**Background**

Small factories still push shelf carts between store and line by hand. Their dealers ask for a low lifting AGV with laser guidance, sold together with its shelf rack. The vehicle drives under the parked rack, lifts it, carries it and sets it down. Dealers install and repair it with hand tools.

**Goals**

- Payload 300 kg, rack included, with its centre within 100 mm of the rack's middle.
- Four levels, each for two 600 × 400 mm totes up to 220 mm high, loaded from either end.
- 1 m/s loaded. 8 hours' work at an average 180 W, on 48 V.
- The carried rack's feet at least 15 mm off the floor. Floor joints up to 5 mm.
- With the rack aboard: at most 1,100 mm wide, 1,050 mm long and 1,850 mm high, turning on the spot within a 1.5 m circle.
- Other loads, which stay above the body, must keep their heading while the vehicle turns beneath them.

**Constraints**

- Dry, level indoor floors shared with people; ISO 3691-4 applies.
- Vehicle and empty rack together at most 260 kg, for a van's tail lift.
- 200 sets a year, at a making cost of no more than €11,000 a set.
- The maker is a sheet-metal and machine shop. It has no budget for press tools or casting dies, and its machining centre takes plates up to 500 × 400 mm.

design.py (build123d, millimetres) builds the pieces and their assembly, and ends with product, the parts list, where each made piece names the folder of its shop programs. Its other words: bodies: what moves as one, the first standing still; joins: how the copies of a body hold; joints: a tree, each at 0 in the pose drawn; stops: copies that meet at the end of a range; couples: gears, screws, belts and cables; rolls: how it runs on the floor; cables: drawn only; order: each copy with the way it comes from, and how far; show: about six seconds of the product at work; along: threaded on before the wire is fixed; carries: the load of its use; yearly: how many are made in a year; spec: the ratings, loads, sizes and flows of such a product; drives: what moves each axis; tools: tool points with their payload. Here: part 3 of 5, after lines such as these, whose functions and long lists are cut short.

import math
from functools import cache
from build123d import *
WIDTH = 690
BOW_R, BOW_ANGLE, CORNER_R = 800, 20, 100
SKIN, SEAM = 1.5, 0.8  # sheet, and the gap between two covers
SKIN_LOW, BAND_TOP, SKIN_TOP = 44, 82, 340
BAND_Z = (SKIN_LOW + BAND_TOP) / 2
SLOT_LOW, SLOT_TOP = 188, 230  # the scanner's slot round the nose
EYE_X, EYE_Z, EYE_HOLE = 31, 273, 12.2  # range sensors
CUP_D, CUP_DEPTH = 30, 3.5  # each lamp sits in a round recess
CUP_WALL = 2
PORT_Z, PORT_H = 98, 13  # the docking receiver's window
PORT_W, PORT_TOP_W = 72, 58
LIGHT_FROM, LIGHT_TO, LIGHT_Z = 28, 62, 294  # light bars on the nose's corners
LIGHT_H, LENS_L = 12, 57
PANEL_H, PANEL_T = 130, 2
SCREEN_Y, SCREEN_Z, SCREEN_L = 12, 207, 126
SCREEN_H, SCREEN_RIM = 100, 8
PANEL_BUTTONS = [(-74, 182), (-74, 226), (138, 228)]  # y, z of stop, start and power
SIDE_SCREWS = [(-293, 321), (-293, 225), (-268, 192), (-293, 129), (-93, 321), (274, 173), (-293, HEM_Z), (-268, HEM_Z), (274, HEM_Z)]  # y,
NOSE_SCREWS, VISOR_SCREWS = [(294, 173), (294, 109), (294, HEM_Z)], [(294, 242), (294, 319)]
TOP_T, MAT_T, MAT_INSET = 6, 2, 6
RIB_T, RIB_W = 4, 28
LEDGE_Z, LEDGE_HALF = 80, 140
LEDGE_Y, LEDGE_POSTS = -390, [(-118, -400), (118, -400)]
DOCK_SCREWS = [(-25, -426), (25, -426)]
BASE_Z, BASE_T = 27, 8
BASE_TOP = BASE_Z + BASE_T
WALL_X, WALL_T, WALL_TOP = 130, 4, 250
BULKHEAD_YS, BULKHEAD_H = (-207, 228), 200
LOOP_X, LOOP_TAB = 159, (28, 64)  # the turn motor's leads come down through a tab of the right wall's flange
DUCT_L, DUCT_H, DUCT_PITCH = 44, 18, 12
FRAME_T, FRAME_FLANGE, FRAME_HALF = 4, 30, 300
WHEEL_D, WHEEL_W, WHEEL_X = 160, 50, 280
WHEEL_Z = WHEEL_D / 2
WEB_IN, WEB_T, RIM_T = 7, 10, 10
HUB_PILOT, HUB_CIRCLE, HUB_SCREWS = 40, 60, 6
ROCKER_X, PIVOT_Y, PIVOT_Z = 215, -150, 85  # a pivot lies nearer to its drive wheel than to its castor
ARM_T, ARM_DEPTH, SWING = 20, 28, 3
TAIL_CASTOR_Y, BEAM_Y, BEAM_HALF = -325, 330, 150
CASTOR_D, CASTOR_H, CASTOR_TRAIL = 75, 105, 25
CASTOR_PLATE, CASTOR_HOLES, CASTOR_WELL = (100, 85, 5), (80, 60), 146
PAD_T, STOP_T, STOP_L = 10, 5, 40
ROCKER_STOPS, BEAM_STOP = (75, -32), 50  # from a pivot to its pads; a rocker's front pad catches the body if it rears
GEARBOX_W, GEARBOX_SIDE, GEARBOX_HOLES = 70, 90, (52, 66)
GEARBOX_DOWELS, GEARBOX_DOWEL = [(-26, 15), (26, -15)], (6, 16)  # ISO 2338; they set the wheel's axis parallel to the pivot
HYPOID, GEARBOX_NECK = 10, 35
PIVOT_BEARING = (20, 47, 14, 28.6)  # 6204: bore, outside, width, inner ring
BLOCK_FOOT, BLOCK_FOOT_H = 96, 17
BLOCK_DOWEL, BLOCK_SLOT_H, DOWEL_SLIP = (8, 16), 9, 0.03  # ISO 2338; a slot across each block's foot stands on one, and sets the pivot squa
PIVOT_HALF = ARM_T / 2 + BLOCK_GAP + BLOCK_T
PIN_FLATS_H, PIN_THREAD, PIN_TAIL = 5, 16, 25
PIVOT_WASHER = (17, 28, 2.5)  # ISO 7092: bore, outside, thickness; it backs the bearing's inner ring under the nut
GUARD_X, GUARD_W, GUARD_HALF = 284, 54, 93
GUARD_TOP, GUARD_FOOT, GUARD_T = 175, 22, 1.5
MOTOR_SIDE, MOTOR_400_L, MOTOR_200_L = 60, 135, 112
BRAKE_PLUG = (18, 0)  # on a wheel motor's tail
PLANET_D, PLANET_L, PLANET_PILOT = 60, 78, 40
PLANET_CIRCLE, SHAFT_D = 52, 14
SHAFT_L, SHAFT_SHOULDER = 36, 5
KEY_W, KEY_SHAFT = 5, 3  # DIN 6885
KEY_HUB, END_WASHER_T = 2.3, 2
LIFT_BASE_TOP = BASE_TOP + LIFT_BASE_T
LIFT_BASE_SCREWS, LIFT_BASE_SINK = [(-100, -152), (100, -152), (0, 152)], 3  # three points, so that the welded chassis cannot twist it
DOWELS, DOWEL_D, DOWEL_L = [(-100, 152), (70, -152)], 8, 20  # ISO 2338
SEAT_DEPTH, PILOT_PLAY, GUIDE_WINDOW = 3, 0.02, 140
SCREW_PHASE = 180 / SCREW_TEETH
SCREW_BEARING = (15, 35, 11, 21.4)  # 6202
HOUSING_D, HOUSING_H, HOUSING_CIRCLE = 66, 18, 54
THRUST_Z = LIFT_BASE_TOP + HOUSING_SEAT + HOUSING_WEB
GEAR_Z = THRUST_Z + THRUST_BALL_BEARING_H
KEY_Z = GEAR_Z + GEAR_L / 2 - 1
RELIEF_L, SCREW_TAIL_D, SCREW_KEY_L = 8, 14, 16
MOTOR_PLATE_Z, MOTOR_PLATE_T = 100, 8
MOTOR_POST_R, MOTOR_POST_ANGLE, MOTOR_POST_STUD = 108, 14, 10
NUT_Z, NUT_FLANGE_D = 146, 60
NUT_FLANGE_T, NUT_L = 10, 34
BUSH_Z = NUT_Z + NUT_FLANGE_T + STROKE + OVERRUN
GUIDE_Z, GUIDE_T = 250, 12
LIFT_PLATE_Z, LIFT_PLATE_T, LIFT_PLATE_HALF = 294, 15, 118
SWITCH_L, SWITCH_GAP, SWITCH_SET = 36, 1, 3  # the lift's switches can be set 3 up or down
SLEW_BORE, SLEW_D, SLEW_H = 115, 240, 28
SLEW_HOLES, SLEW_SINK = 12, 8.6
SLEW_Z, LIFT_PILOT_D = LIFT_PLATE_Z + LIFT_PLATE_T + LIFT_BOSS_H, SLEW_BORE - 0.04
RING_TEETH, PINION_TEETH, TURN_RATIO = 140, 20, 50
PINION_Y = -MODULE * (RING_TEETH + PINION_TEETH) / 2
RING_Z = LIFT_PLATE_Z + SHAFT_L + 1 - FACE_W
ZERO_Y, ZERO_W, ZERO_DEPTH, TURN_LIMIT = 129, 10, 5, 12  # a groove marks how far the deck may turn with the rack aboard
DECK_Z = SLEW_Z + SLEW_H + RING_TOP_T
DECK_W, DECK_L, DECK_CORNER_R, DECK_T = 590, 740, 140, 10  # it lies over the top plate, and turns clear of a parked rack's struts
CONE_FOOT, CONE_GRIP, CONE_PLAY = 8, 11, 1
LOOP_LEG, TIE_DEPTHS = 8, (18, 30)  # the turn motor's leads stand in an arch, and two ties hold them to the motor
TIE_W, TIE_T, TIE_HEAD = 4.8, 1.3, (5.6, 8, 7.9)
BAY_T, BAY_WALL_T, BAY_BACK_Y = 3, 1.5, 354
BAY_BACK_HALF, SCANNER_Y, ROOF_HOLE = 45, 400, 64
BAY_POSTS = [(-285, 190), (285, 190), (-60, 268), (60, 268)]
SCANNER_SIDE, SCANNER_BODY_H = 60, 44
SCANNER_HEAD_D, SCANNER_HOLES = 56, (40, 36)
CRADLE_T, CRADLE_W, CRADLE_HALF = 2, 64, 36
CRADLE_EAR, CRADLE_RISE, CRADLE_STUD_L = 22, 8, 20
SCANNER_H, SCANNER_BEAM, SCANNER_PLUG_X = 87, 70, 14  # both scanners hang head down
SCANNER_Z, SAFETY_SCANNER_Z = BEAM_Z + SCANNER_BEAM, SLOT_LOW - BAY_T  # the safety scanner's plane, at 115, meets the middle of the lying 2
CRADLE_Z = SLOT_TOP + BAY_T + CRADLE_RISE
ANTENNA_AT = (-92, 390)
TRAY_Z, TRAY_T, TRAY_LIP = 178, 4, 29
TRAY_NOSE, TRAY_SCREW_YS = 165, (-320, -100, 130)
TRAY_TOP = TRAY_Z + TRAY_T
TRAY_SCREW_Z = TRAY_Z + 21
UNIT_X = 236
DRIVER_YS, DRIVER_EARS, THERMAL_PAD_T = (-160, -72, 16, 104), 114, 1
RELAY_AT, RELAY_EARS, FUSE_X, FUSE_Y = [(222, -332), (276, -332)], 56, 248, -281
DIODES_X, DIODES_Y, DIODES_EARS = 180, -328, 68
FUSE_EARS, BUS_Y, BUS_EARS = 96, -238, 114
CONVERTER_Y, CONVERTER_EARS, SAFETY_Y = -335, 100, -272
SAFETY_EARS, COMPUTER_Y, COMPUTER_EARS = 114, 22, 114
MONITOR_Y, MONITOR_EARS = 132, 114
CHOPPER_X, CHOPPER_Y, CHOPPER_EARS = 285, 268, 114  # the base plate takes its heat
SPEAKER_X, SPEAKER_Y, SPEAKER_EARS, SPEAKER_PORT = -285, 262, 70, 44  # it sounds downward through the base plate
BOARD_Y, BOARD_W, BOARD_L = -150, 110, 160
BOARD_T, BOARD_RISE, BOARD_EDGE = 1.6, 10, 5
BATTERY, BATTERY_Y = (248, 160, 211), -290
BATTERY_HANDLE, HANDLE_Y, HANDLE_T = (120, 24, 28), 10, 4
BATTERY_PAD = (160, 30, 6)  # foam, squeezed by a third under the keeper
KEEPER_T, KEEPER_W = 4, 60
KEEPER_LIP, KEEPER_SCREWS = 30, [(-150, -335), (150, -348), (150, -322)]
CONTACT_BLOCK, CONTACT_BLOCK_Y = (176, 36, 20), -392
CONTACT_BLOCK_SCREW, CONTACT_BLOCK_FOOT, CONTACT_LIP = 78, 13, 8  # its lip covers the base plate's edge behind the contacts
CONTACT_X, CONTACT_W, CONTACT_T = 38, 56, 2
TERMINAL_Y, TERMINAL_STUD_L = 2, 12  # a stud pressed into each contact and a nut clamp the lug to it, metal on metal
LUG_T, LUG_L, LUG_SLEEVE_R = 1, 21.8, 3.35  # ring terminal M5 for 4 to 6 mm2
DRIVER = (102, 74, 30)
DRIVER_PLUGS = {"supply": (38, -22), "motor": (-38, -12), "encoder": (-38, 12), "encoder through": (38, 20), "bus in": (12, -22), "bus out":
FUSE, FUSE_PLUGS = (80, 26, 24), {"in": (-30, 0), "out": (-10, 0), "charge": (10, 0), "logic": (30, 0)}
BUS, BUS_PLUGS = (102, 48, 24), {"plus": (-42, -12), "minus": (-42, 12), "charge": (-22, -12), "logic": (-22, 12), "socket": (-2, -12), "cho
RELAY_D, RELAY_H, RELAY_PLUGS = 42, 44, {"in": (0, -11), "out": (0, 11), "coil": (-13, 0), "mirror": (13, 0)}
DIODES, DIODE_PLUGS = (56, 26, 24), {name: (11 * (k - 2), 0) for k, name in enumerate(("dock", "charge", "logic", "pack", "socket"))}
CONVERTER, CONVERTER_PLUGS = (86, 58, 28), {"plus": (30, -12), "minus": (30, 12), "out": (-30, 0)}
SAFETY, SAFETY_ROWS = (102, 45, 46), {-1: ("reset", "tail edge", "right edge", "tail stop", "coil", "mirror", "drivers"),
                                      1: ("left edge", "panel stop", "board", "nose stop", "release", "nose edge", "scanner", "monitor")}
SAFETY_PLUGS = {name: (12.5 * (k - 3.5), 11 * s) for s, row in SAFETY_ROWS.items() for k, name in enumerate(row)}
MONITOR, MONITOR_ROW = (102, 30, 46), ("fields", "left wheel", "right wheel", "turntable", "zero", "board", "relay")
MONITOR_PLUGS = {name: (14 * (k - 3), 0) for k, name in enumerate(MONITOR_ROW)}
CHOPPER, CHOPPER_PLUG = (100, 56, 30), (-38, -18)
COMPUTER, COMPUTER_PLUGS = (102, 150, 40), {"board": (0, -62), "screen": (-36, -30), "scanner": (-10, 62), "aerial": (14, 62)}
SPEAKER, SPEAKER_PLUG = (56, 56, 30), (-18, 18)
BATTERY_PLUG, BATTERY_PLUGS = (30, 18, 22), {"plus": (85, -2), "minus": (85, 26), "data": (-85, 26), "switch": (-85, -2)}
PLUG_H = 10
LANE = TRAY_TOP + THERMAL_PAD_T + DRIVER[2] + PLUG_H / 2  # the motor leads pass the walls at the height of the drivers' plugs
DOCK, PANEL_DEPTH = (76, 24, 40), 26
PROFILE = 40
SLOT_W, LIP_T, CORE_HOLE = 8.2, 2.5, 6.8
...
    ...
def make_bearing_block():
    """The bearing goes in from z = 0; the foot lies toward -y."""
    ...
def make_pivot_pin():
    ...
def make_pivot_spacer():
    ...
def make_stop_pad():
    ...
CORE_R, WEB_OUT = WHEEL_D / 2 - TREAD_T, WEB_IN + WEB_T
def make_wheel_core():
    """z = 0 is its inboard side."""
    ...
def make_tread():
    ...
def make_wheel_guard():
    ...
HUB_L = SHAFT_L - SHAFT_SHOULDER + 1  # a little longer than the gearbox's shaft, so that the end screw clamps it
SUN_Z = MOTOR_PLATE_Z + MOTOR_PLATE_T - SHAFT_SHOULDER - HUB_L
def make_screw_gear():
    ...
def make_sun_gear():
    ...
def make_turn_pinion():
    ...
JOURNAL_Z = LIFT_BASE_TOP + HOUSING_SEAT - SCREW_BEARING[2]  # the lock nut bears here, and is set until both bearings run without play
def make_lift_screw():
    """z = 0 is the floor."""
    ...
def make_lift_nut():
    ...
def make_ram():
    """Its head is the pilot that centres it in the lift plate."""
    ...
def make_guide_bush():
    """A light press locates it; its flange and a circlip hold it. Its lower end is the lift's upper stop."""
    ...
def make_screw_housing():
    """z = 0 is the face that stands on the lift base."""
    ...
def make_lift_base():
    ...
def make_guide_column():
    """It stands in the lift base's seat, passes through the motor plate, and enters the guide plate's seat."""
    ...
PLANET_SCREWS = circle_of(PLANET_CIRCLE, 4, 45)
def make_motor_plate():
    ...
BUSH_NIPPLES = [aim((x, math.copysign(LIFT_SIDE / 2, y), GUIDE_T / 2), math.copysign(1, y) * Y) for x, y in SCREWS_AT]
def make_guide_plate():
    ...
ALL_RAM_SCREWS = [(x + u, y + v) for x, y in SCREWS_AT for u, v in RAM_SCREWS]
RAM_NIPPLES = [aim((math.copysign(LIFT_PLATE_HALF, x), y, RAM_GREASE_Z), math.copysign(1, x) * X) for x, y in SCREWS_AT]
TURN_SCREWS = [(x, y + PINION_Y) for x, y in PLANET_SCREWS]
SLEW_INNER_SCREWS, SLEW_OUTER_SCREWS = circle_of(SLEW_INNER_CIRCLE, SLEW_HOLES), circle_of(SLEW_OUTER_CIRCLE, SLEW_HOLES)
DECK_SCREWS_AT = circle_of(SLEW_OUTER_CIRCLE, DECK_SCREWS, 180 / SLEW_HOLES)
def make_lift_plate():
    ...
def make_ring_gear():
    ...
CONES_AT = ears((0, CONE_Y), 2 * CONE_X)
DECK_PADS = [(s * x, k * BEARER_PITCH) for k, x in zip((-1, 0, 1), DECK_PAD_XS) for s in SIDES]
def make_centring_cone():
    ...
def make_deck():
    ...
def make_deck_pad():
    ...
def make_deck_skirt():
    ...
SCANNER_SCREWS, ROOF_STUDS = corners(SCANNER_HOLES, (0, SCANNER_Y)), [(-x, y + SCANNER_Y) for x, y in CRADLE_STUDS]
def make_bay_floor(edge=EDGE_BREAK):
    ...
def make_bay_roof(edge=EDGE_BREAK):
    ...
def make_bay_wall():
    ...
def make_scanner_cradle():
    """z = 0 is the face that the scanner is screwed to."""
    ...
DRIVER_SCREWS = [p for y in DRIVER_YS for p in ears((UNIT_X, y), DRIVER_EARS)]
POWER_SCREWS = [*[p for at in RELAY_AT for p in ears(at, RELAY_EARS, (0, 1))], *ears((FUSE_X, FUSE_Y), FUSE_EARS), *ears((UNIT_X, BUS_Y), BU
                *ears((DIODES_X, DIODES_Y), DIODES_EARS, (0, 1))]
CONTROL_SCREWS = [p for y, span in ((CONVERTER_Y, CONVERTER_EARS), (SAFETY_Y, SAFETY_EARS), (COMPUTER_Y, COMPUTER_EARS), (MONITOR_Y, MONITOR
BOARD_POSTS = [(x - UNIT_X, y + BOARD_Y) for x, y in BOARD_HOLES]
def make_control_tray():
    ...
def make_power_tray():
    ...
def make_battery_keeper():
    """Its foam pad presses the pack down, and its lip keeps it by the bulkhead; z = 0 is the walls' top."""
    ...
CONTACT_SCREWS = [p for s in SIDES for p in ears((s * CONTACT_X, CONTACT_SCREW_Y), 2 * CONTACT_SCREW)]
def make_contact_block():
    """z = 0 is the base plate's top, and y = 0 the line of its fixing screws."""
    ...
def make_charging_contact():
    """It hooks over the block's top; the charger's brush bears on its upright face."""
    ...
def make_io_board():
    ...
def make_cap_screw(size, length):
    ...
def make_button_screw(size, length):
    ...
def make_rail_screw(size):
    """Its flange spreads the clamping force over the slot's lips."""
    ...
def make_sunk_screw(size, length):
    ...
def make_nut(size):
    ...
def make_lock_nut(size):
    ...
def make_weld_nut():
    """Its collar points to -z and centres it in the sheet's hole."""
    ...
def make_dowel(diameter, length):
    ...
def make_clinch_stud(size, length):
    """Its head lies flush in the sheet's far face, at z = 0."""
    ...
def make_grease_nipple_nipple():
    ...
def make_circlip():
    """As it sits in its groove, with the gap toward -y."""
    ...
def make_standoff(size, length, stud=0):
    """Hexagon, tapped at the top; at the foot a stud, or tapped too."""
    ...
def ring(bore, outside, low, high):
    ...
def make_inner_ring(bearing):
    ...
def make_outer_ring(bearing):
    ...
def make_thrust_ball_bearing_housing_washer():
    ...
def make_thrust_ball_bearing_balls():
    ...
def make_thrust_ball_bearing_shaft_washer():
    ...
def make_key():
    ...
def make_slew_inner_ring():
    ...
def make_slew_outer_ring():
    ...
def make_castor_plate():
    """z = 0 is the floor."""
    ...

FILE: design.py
def make_castor_fork():
    top, axle = CASTOR_H - CASTOR_PLATE[2] - 8, (-CASTOR_TRAIL, CASTOR_D / 2)
    with BuildPart() as fork:
        with BuildSketch(Plane.YZ):  # one leg, between the two wheels
            Polygon((-30, top - 7), (-CASTOR_TRAIL - 13, axle[1] - 4), (-CASTOR_TRAIL, axle[1] - 14), (-CASTOR_TRAIL + 13, axle[1] - 6), (24, top - 7), align=None)
        extrude(amount=5, both=True)
        add(ring(16, 64, top - 8, top))
        add(turned((0, top), (8.05, top), (8.05, top - 7.95), (12.5, top - 7.95), (12.5, top - 12), (0, top - 12)), mode=Mode.SUBTRACT)
        holes([aim((0, *axle), X)], 12.05, 6)
    return fork.part


def make_castor_wheels():
    """The twin wheels turn singly, and are drawn as one with their axle."""
    r = CASTOR_D / 2
    half = [(6, 5.1), (r - 2, 5.1), (r, 7), (r, 25), (r - 2, 27), (r - 8, 27), (r - 10, 23), (14, 23), (14, 27), (0, 27)]
    return turned(*half, *[(radius, -z) for radius, z in reversed(half)])


def servo_case(length, hand=1):
    """Flange at z = 0, then stator, brake and encoder; the plugs sit on +x and take their leads from the flange's end."""
    with BuildPart() as case:
        with BuildSketch():
            RectangleRounded(MOTOR_SIDE, MOTOR_SIDE, 5)
        extrude(amount=8)
        with BuildSketch(Plane.XY.offset(8)) as stator:
            Rectangle(MOTOR_SIDE, MOTOR_SIDE)
            chamfer(stator.vertices(), 12)
        extrude(amount=length - 30)
        Cylinder(MOTOR_SIDE / 2 - 2, length, align=UP)
        with Locations(*[(x, y, 8) for x, y in circle_of(70, 4, 45)]):
            Cylinder(3.5, 4, align=UP)
        with Locations((MOTOR_SIDE / 2 + 3, -9 * hand, length - 50), (MOTOR_SIDE / 2 + 3, 9 * hand, length - 20)):
            Box(16, 15, 26)
        add(turned((0, 0), *[(r + (0.05 if r == SHAFT_D / 2 else 0.5), z) for r, z in rotor_steps(length, 0.5)], (0, length - 3.5)), mode=Mode.SUBTRACT)
    return case.part


def rotor_steps(length, play=0):
    """Shaft, magnet pack, brake disc and encoder disc."""
    r = SHAFT_D / 2
    steps = [(14, 16, length - 62), (22, length - 44, length - 39), (18, length - 6, length - 4)]
    return [(r, 0), *[p for d, a, b in steps for p in ((r, a - play), (d, a - play), (d, b + play), (r, b + play))][:-1]]


def servo_rotor(length, reach):
    """With the gearbox's input pinion, reach beyond the flange."""
    return turned((0, -reach), (5, -reach), (5, 12 - reach), (SHAFT_D / 2, 14 - reach), *rotor_steps(length), (0, length - 4))


def make_wheel_motor():
    with BuildPart() as motor:
        add(servo_case(MOTOR_400_L))
        with Locations((*BRAKE_PLUG, MOTOR_400_L)):
            Cylinder(5, PLUG_H, align=UP)
    return motor.part


def make_lift_motor():
    return servo_case(MOTOR_400_L)


def make_turn_motor():
    return servo_case(MOTOR_200_L, -1)


def make_wheel_rotor():
    return servo_rotor(MOTOR_400_L, GEARBOX_SIDE / 2 + GEARBOX_NECK - 18)


def make_lift_rotor():
    return servo_rotor(MOTOR_400_L, PLANET_L - 23)


def make_turn_rotor():
    return servo_rotor(MOTOR_200_L, PLANET_L - 23)


def make_wheel_gearbox():
    """Right-angle hypoid box: output along x, motor toward +y. Its top has four tapped holes and two dowel holes."""
    neck = aim((0, GEARBOX_SIDE / 2, HYPOID), Y)
    with BuildPart() as box:
        Box(GEARBOX_W, GEARBOX_SIDE, GEARBOX_SIDE)
        chamfer(box.edges().filter_by(Axis.X), 4)
        with Locations(neck):
            Cylinder(MOTOR_SIDE / 2 - 2, GEARBOX_NECK, align=UP)
        with BuildSketch(Plane(neck).offset(GEARBOX_NECK)):
            RectangleRounded(MOTOR_SIDE, MOTOR_SIDE, 5)
        extrude(amount=-12)
        holes([aim((0, 0, 0), X)], 64, 22.1)
        holes([aim((0, 0, 0), X)], 45.05, GEARBOX_W)
        holes([neck], SHAFT_D + 2, GEARBOX_NECK)
        holes(at_height(corners(GEARBOX_HOLES), GEARBOX_SIDE / 2), 8, 13)
        holes(at_height(GEARBOX_DOWELS, GEARBOX_SIDE / 2), GEARBOX_DOWEL[0] + DOWEL_SLIP, GEARBOX_DOWEL[1] - PAD_T + 1)
    return box.part


HUB_FACE = WHEEL_X - WHEEL_W / 2 + WEB_IN - ROCKER_X


def make_wheel_flange():
    """The gearbox's output along z: journals, crown wheel, and the flange with the wheel's pilot."""
    half, pilot = GEARBOX_W / 2, HUB_PILOT / 2 - 0.015
    with BuildPart() as flange:
        add(turned((0, -half), (22.5, -half), (22.5, -22), (28, -22), (28, -18), (12, -18), (12, 5.3), (31, 5.3), (31, 22), (22.5, 22), (22.5, half + 1), (38, half + 1), (38, HUB_FACE),
                   (pilot, HUB_FACE), (pilot, HUB_FACE + WEB_T - 2), (pilot - 1, HUB_FACE + WEB_T - 1), (0, HUB_FACE + WEB_T - 1)))
        holes(at_height(circle_of(HUB_CIRCLE, HUB_SCREWS), HUB_FACE), 8, HUB_FACE - half - 1)
    return flange.part


def make_planetary_gearbox():
    """Its mounting face lies on z = 0 and its shaft points to -z."""
    with BuildPart() as box:
        add(turned((8.55, -3), (PLANET_PILOT / 2 - 0.5, -3), (PLANET_PILOT / 2 - 0.015, -2.5), (PLANET_PILOT / 2 - 0.015, 0), (PLANET_D / 2, 0), (PLANET_D / 2, PLANET_L), (8.55, PLANET_L), (8.55, 50), (22.5, 50), (22.5, 19.9), (8.55, 19.9)))
        with BuildSketch(Plane.XY.offset(PLANET_L)):
            RectangleRounded(MOTOR_SIDE, MOTOR_SIDE, 5)
            Circle(8.55, mode=Mode.SUBTRACT)
        extrude(amount=-16)
        holes(at_height(PLANET_SCREWS, 0), 5, 13)
    return box.part


def make_planetary_shaft():
    """With the planet carrier, and its key on +x."""
    r = SHAFT_D / 2 - 0.005
    with BuildPart() as shaft:
        add(turned((2.5, -SHAFT_L), (r - 0.5, -SHAFT_L), (r, 0.5 - SHAFT_L), (r, -SHAFT_SHOULDER), (8.5, -SHAFT_SHOULDER), (8.5, 20), (22, 20), (22, 34), (5.2, 34), (5.2, 22.8), (0, 22.8), (0, 14 - SHAFT_L), (2.5, 14 - SHAFT_L)))
        with BuildSketch(Plane.YZ.offset(SHAFT_D / 2 - KEY_SHAFT)), Locations((0, -(SHAFT_L + SHAFT_SHOULDER) / 2)):
            SlotOverall(25, KEY_W - 0.02, rotation=90)
        extrude(amount=KEY_W)
    return shaft.part


# Bought parts: electrics

def eared_unit(size, span, plugs=(), plug=(14, 16, 10)):
    """A case on a foot plate with two fixing holes span apart along x, and plugs on its top."""
    with BuildPart() as unit:
        with BuildSketch():
            RectangleRounded(span + 10, size[1], 3)
        extrude(amount=EAR_T)
        with BuildSketch():
            RectangleRounded(*size[:2], 2)
        extrude(amount=size[2])
        if plugs:
            with Locations(*[(x, y, size[2]) for x, y in plugs]):
                Box(*plug, align=UP)
        holes(at_height(ears((0, 0), span), 0), CLEAR[4], EAR_T)
    return unit.part


def make_servo_driver():
    return eared_unit(DRIVER, DRIVER_EARS, DRIVER_PLUGS.values())


def make_thermal_pad():
    with BuildPart() as pad:
        Box(DRIVER_EARS + 10, DRIVER[1], THERMAL_PAD_T, align=UP)
        holes(at_height(ears((0, 0), DRIVER_EARS), 0), CLEAR[4], THERMAL_PAD_T)
    return pad.part


def make_fuse_holder():
    return eared_unit(FUSE, FUSE_EARS, FUSE_PLUGS.values())


def make_fuse_block():
    return eared_unit(BUS, BUS_EARS, BUS_PLUGS.values(), (12, 16, PLUG_H))


def make_contactor():
    with BuildPart() as contactor:
        with BuildSketch():
            SlotOverall(RELAY_EARS + 14, 24)
        extrude(amount=EAR_T)
        Cylinder(RELAY_D / 2, RELAY_H, align=UP)
        with Locations(*[(x, y, RELAY_H) for x, y in RELAY_PLUGS.values()]):
            Cylinder(5, PLUG_H, align=UP)
        holes(at_height(ears((0, 0), RELAY_EARS), 0), CLEAR[4], EAR_T)
    return contactor.part


def make_diode_module():
    return eared_unit(DIODES, DIODES_EARS, DIODE_PLUGS.values(), (9, 16, PLUG_H))


def make_converter():
    return eared_unit(CONVERTER, CONVERTER_EARS, CONVERTER_PLUGS.values())


def make_safety_relay():
    return eared_unit(SAFETY, SAFETY_EARS, SAFETY_PLUGS.values(), (11, 16, PLUG_H))


def make_speed_monitor():
    return eared_unit(MONITOR, MONITOR_EARS, MONITOR_PLUGS.values(), (11, 16, PLUG_H))


def make_brake_chopper():
    return eared_unit(CHOPPER, CHOPPER_EARS, [CHOPPER_PLUG])


def make_computer():
    with BuildPart() as computer:
        add(eared_unit(COMPUTER, COMPUTER_EARS, COMPUTER_PLUGS.values()))
        with Locations((10, 0, COMPUTER[2])), GridLocations(8, 1, 9, 1):
            Box(2, 96, 8, align=UP)  # cooling fins
    return computer.part


def make_speaker():
    with BuildPart() as speaker:
        add(eared_unit(SPEAKER, SPEAKER_EARS, [SPEAKER_PLUG], (8, 8, PLUG_H)))
        Cone(SPEAKER_PORT / 2, 8, 8, align=UP, mode=Mode.SUBTRACT)
    return speaker.part


def make_battery():
    with BuildPart() as battery:
        Box(*BATTERY, align=UP)
        chamfer(battery.edges(), 3)
        with Locations(*[(x, y, BATTERY[2]) for x, y in BATTERY_PLUGS.values()]):
            Box(*BATTERY_PLUG, align=UP)
        span, width, rise = BATTERY_HANDLE
        strap = bent(mirrored([(span / 2, BATTERY[2] - 1), (span / 2, BATTERY[2] + rise - HANDLE_T / 2)]), HANDLE_T, 12)
        extrude(Plane.XZ.offset(-HANDLE_Y) * strap, width / 2, both=True)
    return battery.part


def make_scanner(*plug_xs):
    with BuildPart() as scanner:
        with BuildSketch():
            RectangleRounded(SCANNER_SIDE, SCANNER_SIDE, 6)
        extrude(amount=SCANNER_BODY_H)
        add(turned((0, 0), (SCANNER_HEAD_D / 2, 0), (SCANNER_HEAD_D / 2, SCANNER_BODY_H + 12), (SCANNER_HEAD_D / 2 - 4, SCANNER_H - 2), (SCANNER_HEAD_D / 2 - 6, SCANNER_H), (0, SCANNER_H)))
        with Locations(*[aim((x, -SCANNER_SIDE / 2, 28), -Y) for x in plug_xs]):
            Cylinder(6, 10, align=UP)
        holes(at_height(corners(SCANNER_HOLES), 0), 3, 8)
    return scanner.part


def make_screen():
    """Its rim lies on the cover at z = 0, and four studs pass through."""
    with BuildPart() as screen:
        with BuildSketch():
            RectangleRounded(SCREEN_L, SCREEN_H, 1.5)
        extrude(amount=PANEL_T)
        with BuildSketch():
            RectangleRounded(SCREEN_L - 2 * SCREEN_RIM, SCREEN_H - 2 * SCREEN_RIM, 5)
        extrude(amount=-24)
        with Locations(*[(y - SCREEN_Y, z - SCREEN_Z) for y, z in SCREEN_STUDS]):
            Cylinder(1.5, 6, align=DOWN)
    return screen.part


def panel_device(thread, head):
    """A threaded barrel behind z = 0, under a head given as (radius, z) corners."""
    return turned((0, -PANEL_DEPTH), (thread / 2 - 1.5, -PANEL_DEPTH), (thread / 2 - 1.5, 8 - PANEL_DEPTH), (thread / 2, 8 - PANEL_DEPTH), (thread / 2, 0), *head)


def make_range_sensor():
    return panel_device(12, [(8, 0), (8, 1), (7, 1.5), (5.5, 1.5), (5.5, 1), (0, 1)])


def make_lamp():
    return panel_device(16, [(11, 0), (11, 1.5), (9, 3.5), (5, 5), (0, 5.5)])


def make_push_button():
    return panel_device(16, [(11, 0), (11, 1), (10, 2), (7.5, 2), (7.5, 1), (7, 1), (7, 2), (0, 2)])


def make_stop_button():
    return panel_device(16, [(11, 0), (11, 3), (9, 3), (9, 7), (14, 7), (14, 10), (11, 13), (0, 14)])


def make_key_switch():
    with BuildPart() as switch:
        add(panel_device(16, [(11, 0), (11, 3), (9, 5), (6, 5), (6, 6), (0, 6)]))
        with Locations((0, 0, 6)):
            Box(1.5, 7, 4, align=DOWN, mode=Mode.SUBTRACT)  # keyway
    return switch.part


def make_service_socket():
    """With its dust cap on."""
    return panel_device(16, [(10, 0), (10, 1.5), (9, 1.5), (9, 8), (8, 9), (0, 9)])


def make_square_button():
    with BuildPart() as button:
        with BuildSketch():
            RectangleRounded(34, 34, 3)
        extrude(amount=2)
        add(panel_device(16, [(12, 0), (12, 3), (10, 3), (10, 2), (9, 2), (9, 4), (0, 4.5)]))
    return button.part


def make_proximity_switch():
    """Its sensing face is at z = 0."""
    return turned((0, 0), (4, 0), (4, SWITCH_L - 4), (2.5, SWITCH_L), (0, SWITCH_L))


def make_dock_receiver():
    with BuildPart() as receiver:
        Box(*DOCK, align=UP)
        with Locations((0, -DOCK[1] / 2, PORT_Z + PORT_H / 2 - LEDGE_Z - RIB_T)):
            Box(PORT_W, 6, PORT_H + 4)  # its window
        holes(at_height([(x, 0) for x, _ in DOCK_SCREWS], 0), 4, 10)
    return receiver.part


def make_pivot_washer():
    return ring(*PIVOT_WASHER[:2], 0, PIVOT_WASHER[2])


def make_end_washer():
    return ring(5.3, 20, 0, END_WASHER_T)


def make_cable_entry():
    """It grips three leads in a wall's window; the slits that let them in are not drawn."""
    with BuildPart() as entry:
        for lip, low, high in ((0, 0, WALL_T), (1.5, -2, 0), (1.5, WALL_T, WALL_T + 2)):
            with BuildSketch(Plane.XY.offset(low)):
                SlotOverall(DUCT_L + 2 * lip, DUCT_H + 2 * lip)
            extrude(amount=high - low)
        for place, diameter in ((-1, 7), (0, 3), (1, 5)):
            holes([aim((place * DUCT_PITCH, 0, 0))], diameter, 2 * WALL_T)
    return entry.part


def make_ring_terminal():
    """The wire leaves along +x; barrel and sleeve are drawn as one, and lie on the contact."""
    sleeve = 13.5
    with BuildPart() as terminal:
        with BuildSketch():
            Circle(4.75)
            Rectangle(LUG_L - sleeve + 2, 4.8, align=(Align.MIN, Align.CENTER))
            Circle(2.65, mode=Mode.SUBTRACT)
        extrude(amount=LUG_T)
        with Locations(aim((LUG_L, 0, LUG_SLEEVE_R), X)):
            Cylinder(LUG_SLEEVE_R, sleeve, align=DOWN)
    return terminal.part


def make_wave_washer():
    return ring(5.3, 10, 0, WAVE_T)


TIED_LEADS = [(7, 9), (5, -9)]  # diameter, and place along the motor's flank


def make_lead_tie():
    """Drawn tight round the turn motor's stator and its two leads."""
    half, flat = MOTOR_SIDE / 2, MOTOR_SIDE / 2 - 12
    over_leads = [(half + d, y + s * d / 4) for d, y in TIED_LEADS[::-1] for s in SIDES]
    loop = [(half, -flat), over_leads[0], *over_leads[2:], (half, flat), (flat, half), (-flat, half), (-half, flat), (-half, -flat), (-flat, -half), (flat, -half)]
    with BuildPart() as tie:
        with BuildSketch():
            Polygon(*loop, align=None)
            offset(amount=TIE_T)
            Polygon(*loop, align=None, mode=Mode.SUBTRACT)
        extrude(amount=TIE_W / 2, both=True)
        with Locations((-half, 0, 0)):
            Box(*TIE_HEAD, align=(Align.MAX, Align.CENTER, Align.CENTER))
    return tie.part


def make_battery_pad():
    with BuildPart() as pad:
        Box(*BATTERY_PAD, align=DOWN)
    return pad.part


def make_aerial():
    return turned((0, 0), (24, 0), (24, 8), (20, 16), (0, 18))


# Places

HERE = Location()
RAISED = Pos(0, 0, RISE)
RACK = Pos(0, RACK_Y, 0)
PIVOTS = [(Vector(-ROCKER_X, PIVOT_Y, PIVOT_Z), -X), (Vector(ROCKER_X, PIVOT_Y, PIVOT_Z), X), (Vector(0, BEAM_Y, PIVOT_Z), -Y)]  # left rocker, right rocker, beam
STOP_PLACES = [aim(Vector(at.X, at.Y, BASE_TOP) + way * reach, Z, way) for (at, _), way, reaches in zip(PIVOTS, (Y, Y, X), (ROCKER_STOPS, ROCKER_STOPS, (-BEAM_STOP, BEAM_STOP))) for reach in reaches]
CASTOR_PLACES = at_height(CASTORS_AT, 0)
WHEEL_PLACES = [aim((s * (WHEEL_X - WHEEL_W / 2), 0, WHEEL_Z), s * X) for s in SIDES]
WHEEL_MOTORS = [aim((s * ROCKER_X, GEARBOX_SIDE / 2 + GEARBOX_NECK, WHEEL_Z + HYPOID), Y, Z) for s in SIDES]
SCREW_UNITS = [Location((x, y, 0), (0, 0, SCREW_PHASE)) for x, y in SCREWS_AT]
LIFT_DRIVE = Pos(0, 0, MOTOR_PLATE_Z + MOTOR_PLATE_T)
TURN_DRIVE = RAISED * aim((0, PINION_Y, LIFT_PLATE_Z), -Z)
TURN_SHAFT = TURN_DRIVE * Rot(0, 0, 180 / PINION_TEETH)
ON_GEARBOX = Pos(0, 0, PLANET_L)
SWITCH_X = SCREWS_AT[0][0] + NUT_FLANGE_D / 2 + SWITCH_GAP
LIFT_SWITCHES = [aim((-SWITCH_X, SCREWS_AT[0][1], z), -X) for z in SWITCH_ZS]
ZERO_SWITCH = RAISED * aim((0, ZERO_Y, RING_Z - SWITCH_GAP), -Z)
EYES = [on_tail(s * EYE_X, EYE_Z) for s in SIDES]
LAMPS = [hole * Pos(0, 0, -SKIN - (CUP_D / 2 + CUP_WALL) ** 2 / (2 * (BOW_R - SKIN)) - CUP_DEPTH) for hole in LAMP_HOLES]  # the cups' rims meet the bowed cover at their sides
SCANNER_AT, SAFETY_SCANNER_AT = [aim((0, SCANNER_Y, z), -Z, -X) for z in (SCANNER_Z, SAFETY_SCANNER_Z)]
CABLE_ENTRIES = [*[aim((s * WALL_X, y, LANE), s * X) for s, y in DUCTS], aim((LOOP_X, PINION_Y, WALL_TOP - WALL_T), Z, Y)]
RACK_EYES = at_height(RACK_EYES_AT, SKIN_TOP + TOP_T)
CORNER_BUTTONS = [on_corner(s) for s in SIDES]
BUTTONS = on_side(-1, PANEL_BUTTONS, PANEL_T)
DRIVERS = [Pos(UNIT_X, y, TRAY_TOP + THERMAL_PAD_T) for y in DRIVER_YS]  # turntable, lift, right wheel, left wheel
CONTACTORS = [Location((x, y, TRAY_TOP), (0, 0, 90)) for x, y in RELAY_AT]  # drives, charging
FUSE_AT, BUS_AT, DIODES_AT = Pos(FUSE_X, FUSE_Y, TRAY_TOP), Pos(UNIT_X, BUS_Y, TRAY_TOP), Location((DIODES_X, DIODES_Y, TRAY_TOP), (0, 0, 90))
CONVERTER_AT, SAFETY_AT, COMPUTER_AT, MONITOR_AT = [Pos(-UNIT_X, y, TRAY_TOP) for y in (CONVERTER_Y, SAFETY_Y, COMPUTER_Y, MONITOR_Y)]
SPEAKER_AT, CHOPPER_AT = [Location((x, y, BASE_TOP), (0, 0, 90)) for x, y in ((SPEAKER_X, SPEAKER_Y), (CHOPPER_X, CHOPPER_Y))]
BOARD_AT = Pos(-UNIT_X, BOARD_Y, TRAY_TOP + BOARD_RISE)
CONTACT_TOP = BASE_TOP + CONTACT_BLOCK[2]
CONTACT_SEATS = [Pos(x, y + CONTACT_BLOCK_Y, CONTACT_TOP + CONTACT_T) for x, y in CONTACT_SCREWS]
TERMINALS = [aim((s * CONTACT_X, TERMINAL_Y + CONTACT_BLOCK_Y, CONTACT_TOP + CONTACT_T), Z, s * X) for s in SIDES]

LOWER_GUSSETS = [(-SIDE_RAIL_L / 2, 1), *[(y + way * PROFILE / 2, way) for y in STRUT_YS for way in SIDES]]  # y of the corner, and the way that it faces
UPPER_GUSSETS = [LOWER_GUSSETS[k] for k in (0, 1, 4, 5, 6)]
LEG_GUSSETS = [RACK * aim((s * POST_X, y, z), up * Z, way * Y) for z, up, row in ((SILL_Z + PROFILE, 1, LOWER_GUSSETS), (RACK_UNDER, -1, UPPER_GUSSETS)) for s in SIDES for y, way in row]
# The cones push beside the middle bearer: two gussets lie flat at each of its ends and keep it from twisting
BEARER_GUSSETS = [RACK * aim((s * END_RAIL_L / 2, BEARER_YS[1] + way * PROFILE / 2, RAIL_ZS[0]), -s * X, way * Y) for s in SIDES for way in SIDES]
GUSSETS = LEG_GUSSETS + BEARER_GUSSETS
LEVEL_SEATS, UPRIGHT_SEATS = [g * Pos(GUSSET_HOLE, 0, 0) for g in GUSSETS], [g * aim((0, 0, GUSSET_HOLE), X, Z) for g in GUSSETS]
SHELF_SEATS = [RACK * Pos(x, y, z) for z in LEVELS for x, y in SHELF_SCREWS]
FOOT_SEATS = [RACK * aim((s * POST_X, y + t * FOOT_PLATE_SCREW, SILL_Z), -Z, Y) for s in SIDES for y in FOOT_YS for t in SIDES]
REFLECTORS = [RACK * aim((s * POST_X, -RACK_D / 2, REFLECTOR_Z), -Y) for s in SIDES]
HOLDER_SEATS = [r * Location((0, t * HOLDER_SCREW, 0), (0, 0, 90)) for r in REFLECTORS for t in SIDES]
CONE_SOCKETS = at_height(CONES_AT, RACK_UNDER)
ANGLE_SEATS = [angle * aim(hole.position, Y) for angle in CONE_SOCKETS for hole in ANGLE_HOLES]
FEET = [RACK * Pos(s * POST_X, y, FOOT_Z) for s in SIDES for y in (-POST_Y, *FOOT_YS)]
END_RAILS = [(s * POST_Y, z) for z in RAIL_ZS for s in SIDES]
FOOT_NUTS = [RACK * aim((s * POST_X, y, z), -Z) for s in SIDES for y, z in ((-POST_Y, POST_Z), *[(y, SILL_Z - FOOT_PLATE[2]) for y in FOOT_YS])]
POST_CAPS = [RACK * p for p in at_height(corners((2 * POST_X, 2 * POST_Y)), RACK_TOP - CAP_T) + at_height(ears((0, POST_Y), 2 * POST_X), RACK_UNDER, -Z)]
BEARERS = [*[(y, RAIL_ZS[0]) for y in BEARER_YS], *[(0, z) for z in RAIL_ZS[1:]]]  # three for the deck, and one under each upper shelf


def put(shape, places, along=0):
    """A copy at each place, moved along that place's z."""
    return [place * Pos(0, 0, along) * shape for place in places]


def round_pivots(distance):
    """Both sides of each pivot, looking outward."""
    return [aim(at + axis * s * distance, axis * s, Z.cross(axis * s)) for at, axis in PIVOTS for s in SIDES]


def back_nuts(places, radius, size, panel=SKIN):
    """Nuts behind a cover of that radius."""
    sag = radius and (0.53 * NUTS[size][0]) ** 2 / (2 * (radius - SKIN))
    return [place * aim((0, 0, -panel - sag), -Z) for place in places]


def both_sides(switches, distance, wall):
    """The two nuts of each switch, whose wall starts that far behind its face."""
    return [switch * Pos(0, 0, distance + z) for switch in switches for z in (-NUTS[8][1], wall)]


def across(rails):
    return [RACK * aim((-END_RAIL_L / 2, y, z), X) for y, z in rails]


def lengthwise(heights):
    return [RACK * aim((s * POST_X, -SIDE_RAIL_L / 2, z), Y) for z in heights for s in SIDES]


def end_screws(places, length, ends=(0, 1)):
    """Their heads lie under the lips of the slot that each end meets."""
    return [place * aim((0, 0, end * length + (2 * end - 1) * LIP_T), (2 * end - 1) * Z) for place in places for end in ends]


if __name__ == "__main__":
    cap, button, sunk, slot_nut, rail_screw = make_cap_screw, make_button_screw, make_sunk_screw, make_slot_nut(), make_rail_screw(8)
    nipple, planetary, shaft, switch, washer = make_grease_nipple_nipple(), make_planetary_gearbox(), make_planetary_shaft(), make_proximity_switch(), make_end_washer()
    shaft_ends = [place * aim((0, 0, -SHAFT_SHOULDER - HUB_L), -Z) for place in (LIFT_DRIVE, TURN_SHAFT)]
    pins = [aim(at, axis) for at, axis in PIVOTS]
    assembly = Compound(children=[
        Pos(0, 0, BASE_Z) * make_base_plate(),  # Base plate-1
        HERE * make_left_wall(),  # Left wall-1
        HERE * make_right_wall(),  # Right wall-1
        *put(make_bulkhead(), [aim((0, y, BASE_TOP + BULKHEAD_H / 2), -Y) for y in BULKHEAD_YS]),  # Bulkhead
        HERE * make_left_frame(),  # Left frame-1
        HERE * make_right_frame(),  # Right frame-1
        *put(make_nose_bracket(), [aim((s * (WALL_X - WALL_T / 2), 0, 0), X) for s in SIDES]),  # Nose bracket
        *put(make_weld_nut(), at_height(SLING_POINTS, SKIN_TOP - FRAME_T, -Z)),  # Sling nut
        *put(button(8, 12), at_height(SLING_POINTS, SKIN_TOP)),  # Blanking screw

        *put(make_rocker_arm(), [aim(at, X) for at, _ in PIVOTS[:2]]),  # Rocker arm
        aim(*PIVOTS[2]) * make_front_beam(),  # Front beam-1
        *put(make_gearbox_pad(), [Pos(s * ROCKER_X, 0, GEARBOX_TOP) for s in SIDES]),  # Gearbox pad
        *put(make_castor_pad(), CASTOR_PLACES, CASTOR_H),  # Castor pad
        *put(make_bearing_block(), round_pivots(PIVOT_HALF)),  # Bearing block
        *put(make_outer_ring(PIVOT_BEARING), round_pivots(PIVOT_HALF), -PIVOT_BEARING[2]),  # Pivot bearing outer ring
        *put(make_inner_ring(PIVOT_BEARING), round_pivots(PIVOT_HALF), -PIVOT_BEARING[2]),  # Pivot bearing inner ring
        *put(make_pivot_spacer(), round_pivots(ARM_T / 2)),  # Pivot spacer
        *put(make_pivot_pin(), pins),  # Pivot pin
        *put(make_pivot_washer(), pins, PIVOT_HALF),  # Pivot washer
        *put(make_lock_nut(PIN_THREAD), pins, PIVOT_HALF + PIVOT_WASHER[2]),  # Pivot nut
        *put(make_dowel(*BLOCK_DOWEL), at_height(BLOCK_DOWELS, BASE_Z)),  # Block dowel
        *put(cap(8, 25), at_height(BLOCK_SCREWS, BASE_TOP + BLOCK_FOOT_H)),  # Block screw
        *put(make_stop_pad(), STOP_PLACES),  # Stop pad
        *put(make_castor_plate(), CASTOR_PLACES),  # Castor plate
        *put(make_castor_fork(), CASTOR_PLACES),  # Castor fork
        *put(make_castor_wheels(), [aim((x, y - CASTOR_TRAIL, CASTOR_D / 2), X) for x, y in CASTORS_AT]),  # Castor wheels
        *put(cap(8, 16), [c * p for c in CASTOR_PLACES for p in at_height(corners(CASTOR_HOLES), CASTOR_H - CASTOR_PLATE[2], -Z)]),  # Castor screw

        *put(make_wheel_gearbox(), [Pos(s * ROCKER_X, 0, WHEEL_Z) for s in SIDES]),  # Wheel gearbox
        *put(make_wheel_flange(), [aim((s * ROCKER_X, 0, WHEEL_Z), s * X) for s in SIDES]),  # Wheel flange
        *put(make_wheel_motor(), WHEEL_MOTORS),  # Wheel motor
        *put(make_wheel_rotor(), WHEEL_MOTORS),  # Wheel rotor
        *put(cap(8, 20), [p for s in SIDES for p in at_height(corners(GEARBOX_HOLES, (s * ROCKER_X, 0)), GEARBOX_TOP + PAD_T)]),  # Gearbox screw
        *put(make_dowel(*GEARBOX_DOWEL), [Pos(s * ROCKER_X + x, y, GEARBOX_TOP + PAD_T - GEARBOX_DOWEL[1]) for s in SIDES for x, y in GEARBOX_DOWELS]),  # Gearbox dowel
        *put(make_wheel_core(), WHEEL_PLACES),  # Wheel core
        *put(make_tread(), WHEEL_PLACES),  # Tread
        *put(cap(8, 20), [w * p for w in WHEEL_PLACES for p in at_height(circle_of(HUB_CIRCLE, HUB_SCREWS), WEB_OUT)]),  # Wheel screw
        *put(make_wheel_guard(), [Pos(s * GUARD_X, 0, BASE_TOP) for s in SIDES]),  # Wheel guard
        *put(cap(5, 8), at_height(GUARD_SCREWS, BASE_TOP + GUARD_T)),  # Guard screw

        Pos(0, 0, BASE_TOP) * make_lift_base(),  # Lift base-1
        *put(make_dowel(DOWEL_D, DOWEL_L), at_height(DOWELS, BASE_Z)),  # Lift dowel
        *put(cap(8, 20), at_height(LIFT_BASE_SCREWS, LIFT_BASE_TOP - LIFT_BASE_SINK)),  # Lift base screw
        *put(make_screw_housing(), at_height(SCREWS_AT, LIFT_BASE_TOP)),  # Screw housing
        *put(cap(5, 30), at_height(HOUSING_SCREWS, LIFT_BASE_TOP + HOUSING_H)),  # Housing screw
        *put(make_outer_ring(SCREW_BEARING), SCREW_UNITS, JOURNAL_Z),  # Screw bearing outer ring
        *put(make_inner_ring(SCREW_BEARING), SCREW_UNITS, JOURNAL_Z),  # Screw bearing inner ring
        *put(make_thrust_ball_bearing_housing_washer(), SCREW_UNITS, THRUST_Z),  # Thrust bearing seat
        *put(make_thrust_ball_bearing_balls(), SCREW_UNITS, THRUST_Z),  # Thrust bearing balls
        *put(make_thrust_ball_bearing_shaft_washer(), SCREW_UNITS, THRUST_Z),  # Thrust bearing washer
        *put(make_lift_screw(), SCREW_UNITS),  # Lift screw
        *put(make_key(), [u * aim((SCREW_BEARING[0] / 2 - KEY_SHAFT, 0, KEY_Z), X, Z) for u in SCREW_UNITS]),  # Gear key
        *put(make_screw_gear(), SCREW_UNITS, GEAR_Z),  # Screw gear
        *put(make_lock_nut(SCREW_TAIL_D), at_height(SCREWS_AT, JOURNAL_Z, -Z)),  # Bearing nut
        Pos(0, 0, MOTOR_PLATE_Z) * make_motor_plate(),  # Motor plate-1
        *put(make_standoff(6, MOTOR_PLATE_Z - LIFT_BASE_TOP, MOTOR_POST_STUD), at_height(MOTOR_POSTS, LIFT_BASE_TOP)),  # Motor post
        *put(cap(6, 20), at_height(MOTOR_POSTS, MOTOR_PLATE_Z + MOTOR_PLATE_T)),  # Post head screw
        LIFT_DRIVE * planetary,  # Lift gearbox-1
        LIFT_DRIVE * shaft,  # Lift shaft-1
        LIFT_DRIVE * ON_GEARBOX * make_lift_motor(),  # Lift motor-1
        LIFT_DRIVE * ON_GEARBOX * make_lift_rotor(),  # Lift rotor-1
        *put(cap(5, 16), at_height(PLANET_SCREWS, MOTOR_PLATE_Z, -Z)),  # Lift gearbox screw
        Pos(0, 0, SUN_Z) * make_sun_gear(),  # Sun gear-1
        *put(washer, shaft_ends),  # End washer
        *put(cap(5, 12), shaft_ends, END_WASHER_T),  # End screw
        *put(make_guide_column(), at_height(COLUMNS, LIFT_BASE_TOP - SEAT_DEPTH)),  # Guide column
        *put(sunk(8, 25), at_height(COLUMNS, BASE_TOP, -Z)),  # Column foot screw
        Pos(0, 0, GUIDE_Z) * make_guide_plate(),  # Guide plate-1
        *put(make_guide_bush(), at_height(SCREWS_AT, BUSH_Z)),  # Guide bush
        *put(make_circlip(), at_height(SCREWS_AT, GUIDE_Z + GUIDE_T)),  # Bush circlip
        *put(cap(8, 25), at_height(COLUMNS, GUIDE_Z + GUIDE_T)),  # Guide screw
        *put(nipple, [Pos(0, 0, GUIDE_Z) * p for p in BUSH_NIPPLES] + [RAISED * Pos(0, 0, LIFT_PLATE_Z) * p for p in RAM_NIPPLES]),  # Grease nipple
        *put(switch, LIFT_SWITCHES),  # Lift switch
        *put(make_nut(8), both_sides(LIFT_SWITCHES, WALL_X - SWITCH_X, WALL_T)),  # Lift switch nut
        *put(make_lift_nut(), at_height(SCREWS_AT, NUT_Z + RISE)),  # Lift nut
        *put(cap(5, 20), at_height(ALL_RAM_SCREWS, NUT_Z + RISE, -Z)),  # Nut screw
        *put(make_ram(), at_height(SCREWS_AT, NUT_Z + NUT_FLANGE_T + RISE)),  # Ram
        *put(cap(5, 16), at_height(ALL_RAM_SCREWS, LIFT_PLATE_Z + LIFT_PLATE_T - CAP_HEAD[5][1] + RISE)),  # Ram screw
        RAISED * Pos(0, 0, LIFT_PLATE_Z) * make_lift_plate(),  # Lift plate-1

        TURN_DRIVE * planetary,  # Turn gearbox-1
        TURN_SHAFT * shaft,  # Turn shaft-1
        TURN_DRIVE * ON_GEARBOX * make_turn_motor(),  # Turn motor-1
        TURN_DRIVE * ON_GEARBOX * make_turn_rotor(),  # Turn rotor-1
        *put(make_lead_tie(), [TURN_DRIVE * ON_GEARBOX * Pos(0, 0, z) for z in TIE_DEPTHS]),  # Lead tie
        *put(cap(5, 25), at_height(TURN_SCREWS, LIFT_PLATE_Z + LIFT_PLATE_T + RISE)),  # Turn gearbox screw
        TURN_SHAFT * Pos(0, 0, -SHAFT_SHOULDER - HUB_L) * make_turn_pinion(),  # Turn pinion-1
        RAISED * Pos(0, 0, SLEW_Z) * make_slew_inner_ring(),  # Slewing bearing inner ring-1
        RAISED * Pos(0, 0, SLEW_Z) * make_slew_outer_ring(),  # Slewing bearing outer ring-1
        *put(cap(8, 35), at_height(SLEW_INNER_SCREWS, SLEW_Z + SLEW_H - SLEW_SINK + RISE)),  # Inner ring screw
        *put(cap(8, 30), at_height(SLEW_OUTER_SCREWS, SLEW_Z + SLEW_SINK + RISE, -Z)),  # Outer ring screw
        RAISED * Pos(0, 0, RING_Z) * make_ring_gear(),  # Ring gear-1
        ZERO_SWITCH * switch,  # Zero switch-1
        *put(make_nut(8), both_sides([ZERO_SWITCH], RING_Z - SWITCH_GAP - LIFT_PLATE_Z - LIFT_PLATE_T, LIFT_PLATE_T)),  # Zero switch nut
        RAISED * Pos(0, 0, DECK_Z) * make_deck(),  # Deck-1
        RAISED * Pos(0, 0, DECK_Z) * make_deck_skirt(),  # Deck skirt-1
        *put(make_deck_pad(), at_height(DECK_PADS, DECK_Z + DECK_T + RISE)),  # Deck pad
        *put(sunk(8, 20), at_height(DECK_SCREWS_AT, DECK_Z + DECK_T + RISE)),  # Deck screw
        *put(make_centring_cone(), at_height(CONES_AT, DECK_Z + DECK_T + RISE)),  # Centring cone
        *put(cap(6, 20), at_height(CONES_AT, DECK_Z + DECK_T + RISE + CONE_GRIP)),  # Cone screw

        HERE * make_control_tray(),  # Control tray-1
        HERE * make_power_tray(),  # Power tray-1
        *put(make_cable_entry(), CABLE_ENTRIES),  # Cable entry
        *put(button(4, 8), [aim((s * (WALL_X + WALL_T + TRAY_T), y, TRAY_SCREW_Z), s * X) for s in SIDES for y in TRAY_SCREW_YS]),  # Tray screw
        *put(make_thermal_pad(), DRIVERS, -THERMAL_PAD_T),  # Thermal pad
        *put(make_servo_driver(), DRIVERS),  # Servo driver
        *put(cap(4, 8), at_height(DRIVER_SCREWS, TRAY_TOP + THERMAL_PAD_T + EAR_T)),  # Driver screw
        *put(make_contactor(), CONTACTORS),  # Contactor
        FUSE_AT * make_fuse_holder(),  # Main fuse-1
        BUS_AT * make_fuse_block(),  # Fuse block-1
        DIODES_AT * make_diode_module(),  # Diode module-1
        CONVERTER_AT * make_converter(),  # Converter-1
        SAFETY_AT * make_safety_relay(),  # Safety relay-1
        MONITOR_AT * make_speed_monitor(),  # Speed monitor-1
        CHOPPER_AT * make_brake_chopper(),  # Brake chopper-1
        COMPUTER_AT * make_computer(),  # Computer-1
        SPEAKER_AT * make_speaker(),  # Speaker-1
        *put(cap(4, 8), at_height(POWER_SCREWS + CONTROL_SCREWS, TRAY_TOP + EAR_T) + at_height(FLOOR_UNIT_SCREWS, BASE_TOP + EAR_T)),  # Unit screw
        *put(make_standoff(3, BOARD_RISE, 4), at_height(BOARD_POSTS, TRAY_TOP)),  # Board post
        BOARD_AT * make_io_board(),  # IO board-1
        *put(cap(3, 6), at_height(BOARD_POSTS, TRAY_TOP + BOARD_RISE + BOARD_T)),  # Board screw
        Pos(0, BATTERY_Y, BASE_TOP) * make_battery(),  # Battery-1
        Pos(0, 0, WALL_TOP) * make_battery_keeper(),  # Battery keeper-1
        Pos(0, KEEPER_SCREWS[0][1], WALL_TOP) * make_battery_pad(),  # Battery pad-1
        *put(cap(4, 8), at_height(KEEPER_SCREWS, WALL_TOP + KEEPER_T)),  # Keeper screw
        Pos(0, CONTACT_BLOCK_Y, BASE_TOP) * make_contact_block(),  # Contact block-1
        *put(cap(5, 20), at_height(CONTACT_BLOCK_SCREWS, BASE_TOP + CONTACT_BLOCK_FOOT)),  # Contact block screw
        *put(make_charging_contact(), [Pos(s * CONTACT_X, CONTACT_BLOCK_Y, CONTACT_TOP) for s in SIDES]),  # Charging contact
        *put(make_clinch_stud(5, TERMINAL_STUD_L), TERMINALS, -CONTACT_T),  # Terminal stud
        *put(make_ring_terminal(), TERMINALS),  # Ring terminal
        *put(make_wave_washer(), TERMINALS, LUG_T),  # Terminal washer
        *put(make_nut(5), TERMINALS, LUG_T + WAVE_T),  # Terminal nut
        *put(cap(4, 12), CONTACT_SEATS),  # Contact screw

        *put(make_standoff(6, SLOT_LOW - BAY_T - BASE_TOP, BASE_T), at_height(BAY_POSTS, BASE_TOP)),  # Bay post
        Pos(0, 0, SLOT_LOW - BAY_T) * make_bay_floor(),  # Bay floor-1
        Pos(0, 0, SLOT_LOW) * make_bay_wall(),  # Bay wall-1
        Pos(0, 0, SLOT_TOP) * make_bay_roof(),  # Bay roof-1
        *put(cap(6, 12), at_height(BAY_POSTS, SLOT_LOW)),  # Bay screw
        SCANNER_AT * make_scanner(0),  # Laser scanner-1
        SCANNER_AT * make_scanner_cradle(),  # Scanner cradle-1
        SAFETY_SCANNER_AT * make_scanner(-SCANNER_PLUG_X, SCANNER_PLUG_X),  # Safety scanner-1
        *put(cap(3, 8), at_height(SCANNER_SCREWS, SCANNER_Z + CRADLE_T) + at_height(SCANNER_SCREWS, SLOT_LOW)),  # Scanner screw
        *put(make_clinch_stud(4, CRADLE_STUD_L), at_height(ROOF_STUDS, SLOT_TOP)),  # Cradle stud
        *put(make_nut(4), at_height(ROOF_STUDS, CRADLE_Z, -Z) + at_height(ROOF_STUDS, CRADLE_Z + CRADLE_T)),  # Cradle nut
        Pos(*ANTENNA_AT, SLOT_TOP + BAY_T) * make_aerial(),  # Aerial-1

        HERE * make_tail_cover(),  # Tail cover-1
        *put(make_cover_rib(), [Pos(0, 0, SKIN_TOP - RIB_T), *[Location((0, 0, z), (0, 0, 180)) for z in (LEDGE_Z, SKIN_TOP - RIB_T)]]),  # Cover rib
        Pos(0, 0, LEDGE_Z) * make_tail_ledge(),  # Tail ledge-1
        *put(make_standoff(6, LEDGE_Z - BASE_TOP, BASE_T), at_height(LEDGE_POSTS, BASE_TOP)),  # Ledge post
        *put(cap(6, 12), at_height(LEDGE_POSTS, LEDGE_Z + RIB_T)),  # Ledge screw
        Pos(0, DOCK_SCREWS[0][1], LEDGE_Z + RIB_T) * make_dock_receiver(),  # Docking receiver-1
        *put(cap(4, 10), at_height(DOCK_SCREWS, LEDGE_Z, -Z)),  # Receiver screw
        *put(make_range_sensor(), EYES),  # Range sensor
        *put(make_nut(12), back_nuts(EYES, BOW_R, 12)),  # Sensor nut
        *put(make_lamp_cup(), LAMPS, -CUP_WALL),  # Lamp cup
        *put(make_lamp(), LAMPS),  # Tail lamp
        *put(make_nut(16), back_nuts(LAMPS, 0, 16, CUP_WALL)),  # Lamp nut
        HERE * make_tail_bumper(),  # Tail bumper-1
        HERE * make_left_cover(),  # Left cover-1
        HERE * make_right_cover(),  # Right cover-1
        *put(make_side_bumper(), [Location((0, 0, BAND_Z), (0, a, 0)) for a in (180, 0)]),  # Side bumper
        CORNER_BUTTONS[0] * make_square_button(),  # Reset button-1
        CORNER_BUTTONS[1] * make_square_button(),  # Tail stop button-1
        *put(make_nut(16), back_nuts(CORNER_BUTTONS, CORNER_R, 16)),  # Corner button nut
        aim((-WIDTH / 2 - PANEL_T, 0, 0), X) * make_fascia(),  # Fascia-1
        *put(make_screen(), on_side(-1, [(SCREEN_Y, SCREEN_Z)])),  # Touch screen
        *put(make_nut(3), back_nuts(on_side(-1, SCREEN_STUDS), 0, 3)),  # Screen nut
        BUTTONS[0] * make_stop_button(),  # Panel stop button-1
        BUTTONS[1] * make_push_button(),  # Start button-1
        BUTTONS[2] * make_push_button(),  # Power switch-1
        *put(make_nut(16), back_nuts(BUTTONS, 0, 16, SKIN + PANEL_T)),  # Panel button nut
        HERE * make_nose_cover(),  # Nose cover-1
        HERE * make_safety_edge(),  # Safety edge-1
        NOSE_CONTROLS[0] * make_stop_button(),  # Nose stop button-1
        NOSE_CONTROLS[1] * make_key_switch(),  # Brake release-1
        NOSE_CONTROLS[2] * make_service_socket(),  # Service socket-1
        *put(make_nut(16), back_nuts(NOSE_CONTROLS, BOW_R, 16)),  # Nose control nut
        HERE * make_visor(),  # Visor-1
        *put(make_light_bar(), [Location((0, 0, LIGHT_Z + LIGHT_H / 2), (0, a, 0)) for a in (180, 0)]),  # Light bar
        *put(button(4, 6), [p for s in SIDES for p in on_side(s, SIDE_SCREWS + NOSE_SCREWS)]),  # Cover screw
        *put(button(4, 6), [p for s in SIDES for p in on_side(s, VISOR_SCREWS)]),  # Visor screw
        Pos(0, 0, SKIN_TOP) * make_top_plate(),  # Top plate-1
        Pos(0, 0, SKIN_TOP + TOP_T) * make_top_mat(),  # Top mat-1
        *put(sunk(4, 10), at_height(TOP_SCREWS, SKIN_TOP + TOP_T)),  # Top screw
        Pos(0, 0, SKIN_TOP) * make_deck_wiper(),  # Deck wiper-1
        *put(make_range_sensor(), RACK_EYES),  # Rack sensor
        *put(make_nut(12), back_nuts(RACK_EYES, 0, 12, TOP_T)),  # Rack sensor nut

        *put(make_tail_post(), [RACK * Pos(s * POST_X, -POST_Y, POST_Z) for s in SIDES]),  # Tail post
        *put(make_nose_post(), [RACK * Pos(s * POST_X, POST_Y, RACK_UNDER) for s in SIDES]),  # Nose post
        *put(make_cross_rail(), across(END_RAILS + BEARERS)),  # Cross rail
        *put(rail_screw, end_screws(across(END_RAILS + BEARERS), END_RAIL_L)),  # Cross rail screw
        *put(make_bottom_rail(), lengthwise(RAIL_ZS[:1])),  # Bottom rail
        *put(make_side_rail(), lengthwise(RAIL_ZS[1:])),  # Side rail
        *put(rail_screw, end_screws(lengthwise(RAIL_ZS), SIDE_RAIL_L)),  # Side rail screw
        *put(make_top_bar(), lengthwise([BAR_Z])),  # Top bar
        *put(make_rail_screw(6), end_screws(lengthwise([BAR_Z]), SIDE_RAIL_L)),  # Top bar screw
        *put(make_sill(), lengthwise([SILL_Z + PROFILE / 2])),  # Sill
        *put(rail_screw, end_screws(lengthwise([SILL_Z + PROFILE / 2]), SILL_L, [0])),  # Sill screw
        *put(make_strut(), [RACK * Pos(s * POST_X, y, SILL_Z + PROFILE) for s in SIDES for y in STRUT_YS]),  # Strut
        *put(make_gusset(), GUSSETS),  # Gusset
        *put(slot_nut, LEVEL_SEATS + UPRIGHT_SEATS + SHELF_SEATS + FOOT_SEATS + HOLDER_SEATS + ANGLE_SEATS),  # Slot nut
        *put(make_cone_socket(), CONE_SOCKETS),  # Cone socket
        *put(button(6, 12), ANGLE_SEATS, ANGLE_T),  # Socket screw
        *put(make_rack_target(), at_height(RACK_EYES_AT, RACK_UNDER)),  # Rack target
        *put(button(6, 12), LEVEL_SEATS + UPRIGHT_SEATS, GUSSET_T),  # Gusset screw
        *put(make_shelf(), [RACK * Pos(0, 0, z) for z in LEVELS]),  # Shelf
        *put(button(6, 10), SHELF_SEATS, SHELF_T),  # Shelf screw
        *put(make_low_mesh(), [RACK * Pos(s * POST_X, 0, LEVELS[0]) for s in SIDES]),  # Low mesh
        *put(make_mesh(), [RACK * Pos(s * POST_X, 0, z) for z in LEVELS[1:3] for s in SIDES]),  # Mesh
        *put(make_top_mesh(), [RACK * Pos(s * POST_X, 0, LEVELS[3]) for s in SIDES]),  # Top mesh
        *put(make_foot_plate(), [RACK * Pos(s * POST_X, y, SILL_Z - FOOT_PLATE[2]) for s in SIDES for y in FOOT_YS]),  # Foot plate
        *put(sunk(6, 20), FOOT_SEATS, FOOT_PLATE[2]),  # Foot plate screw
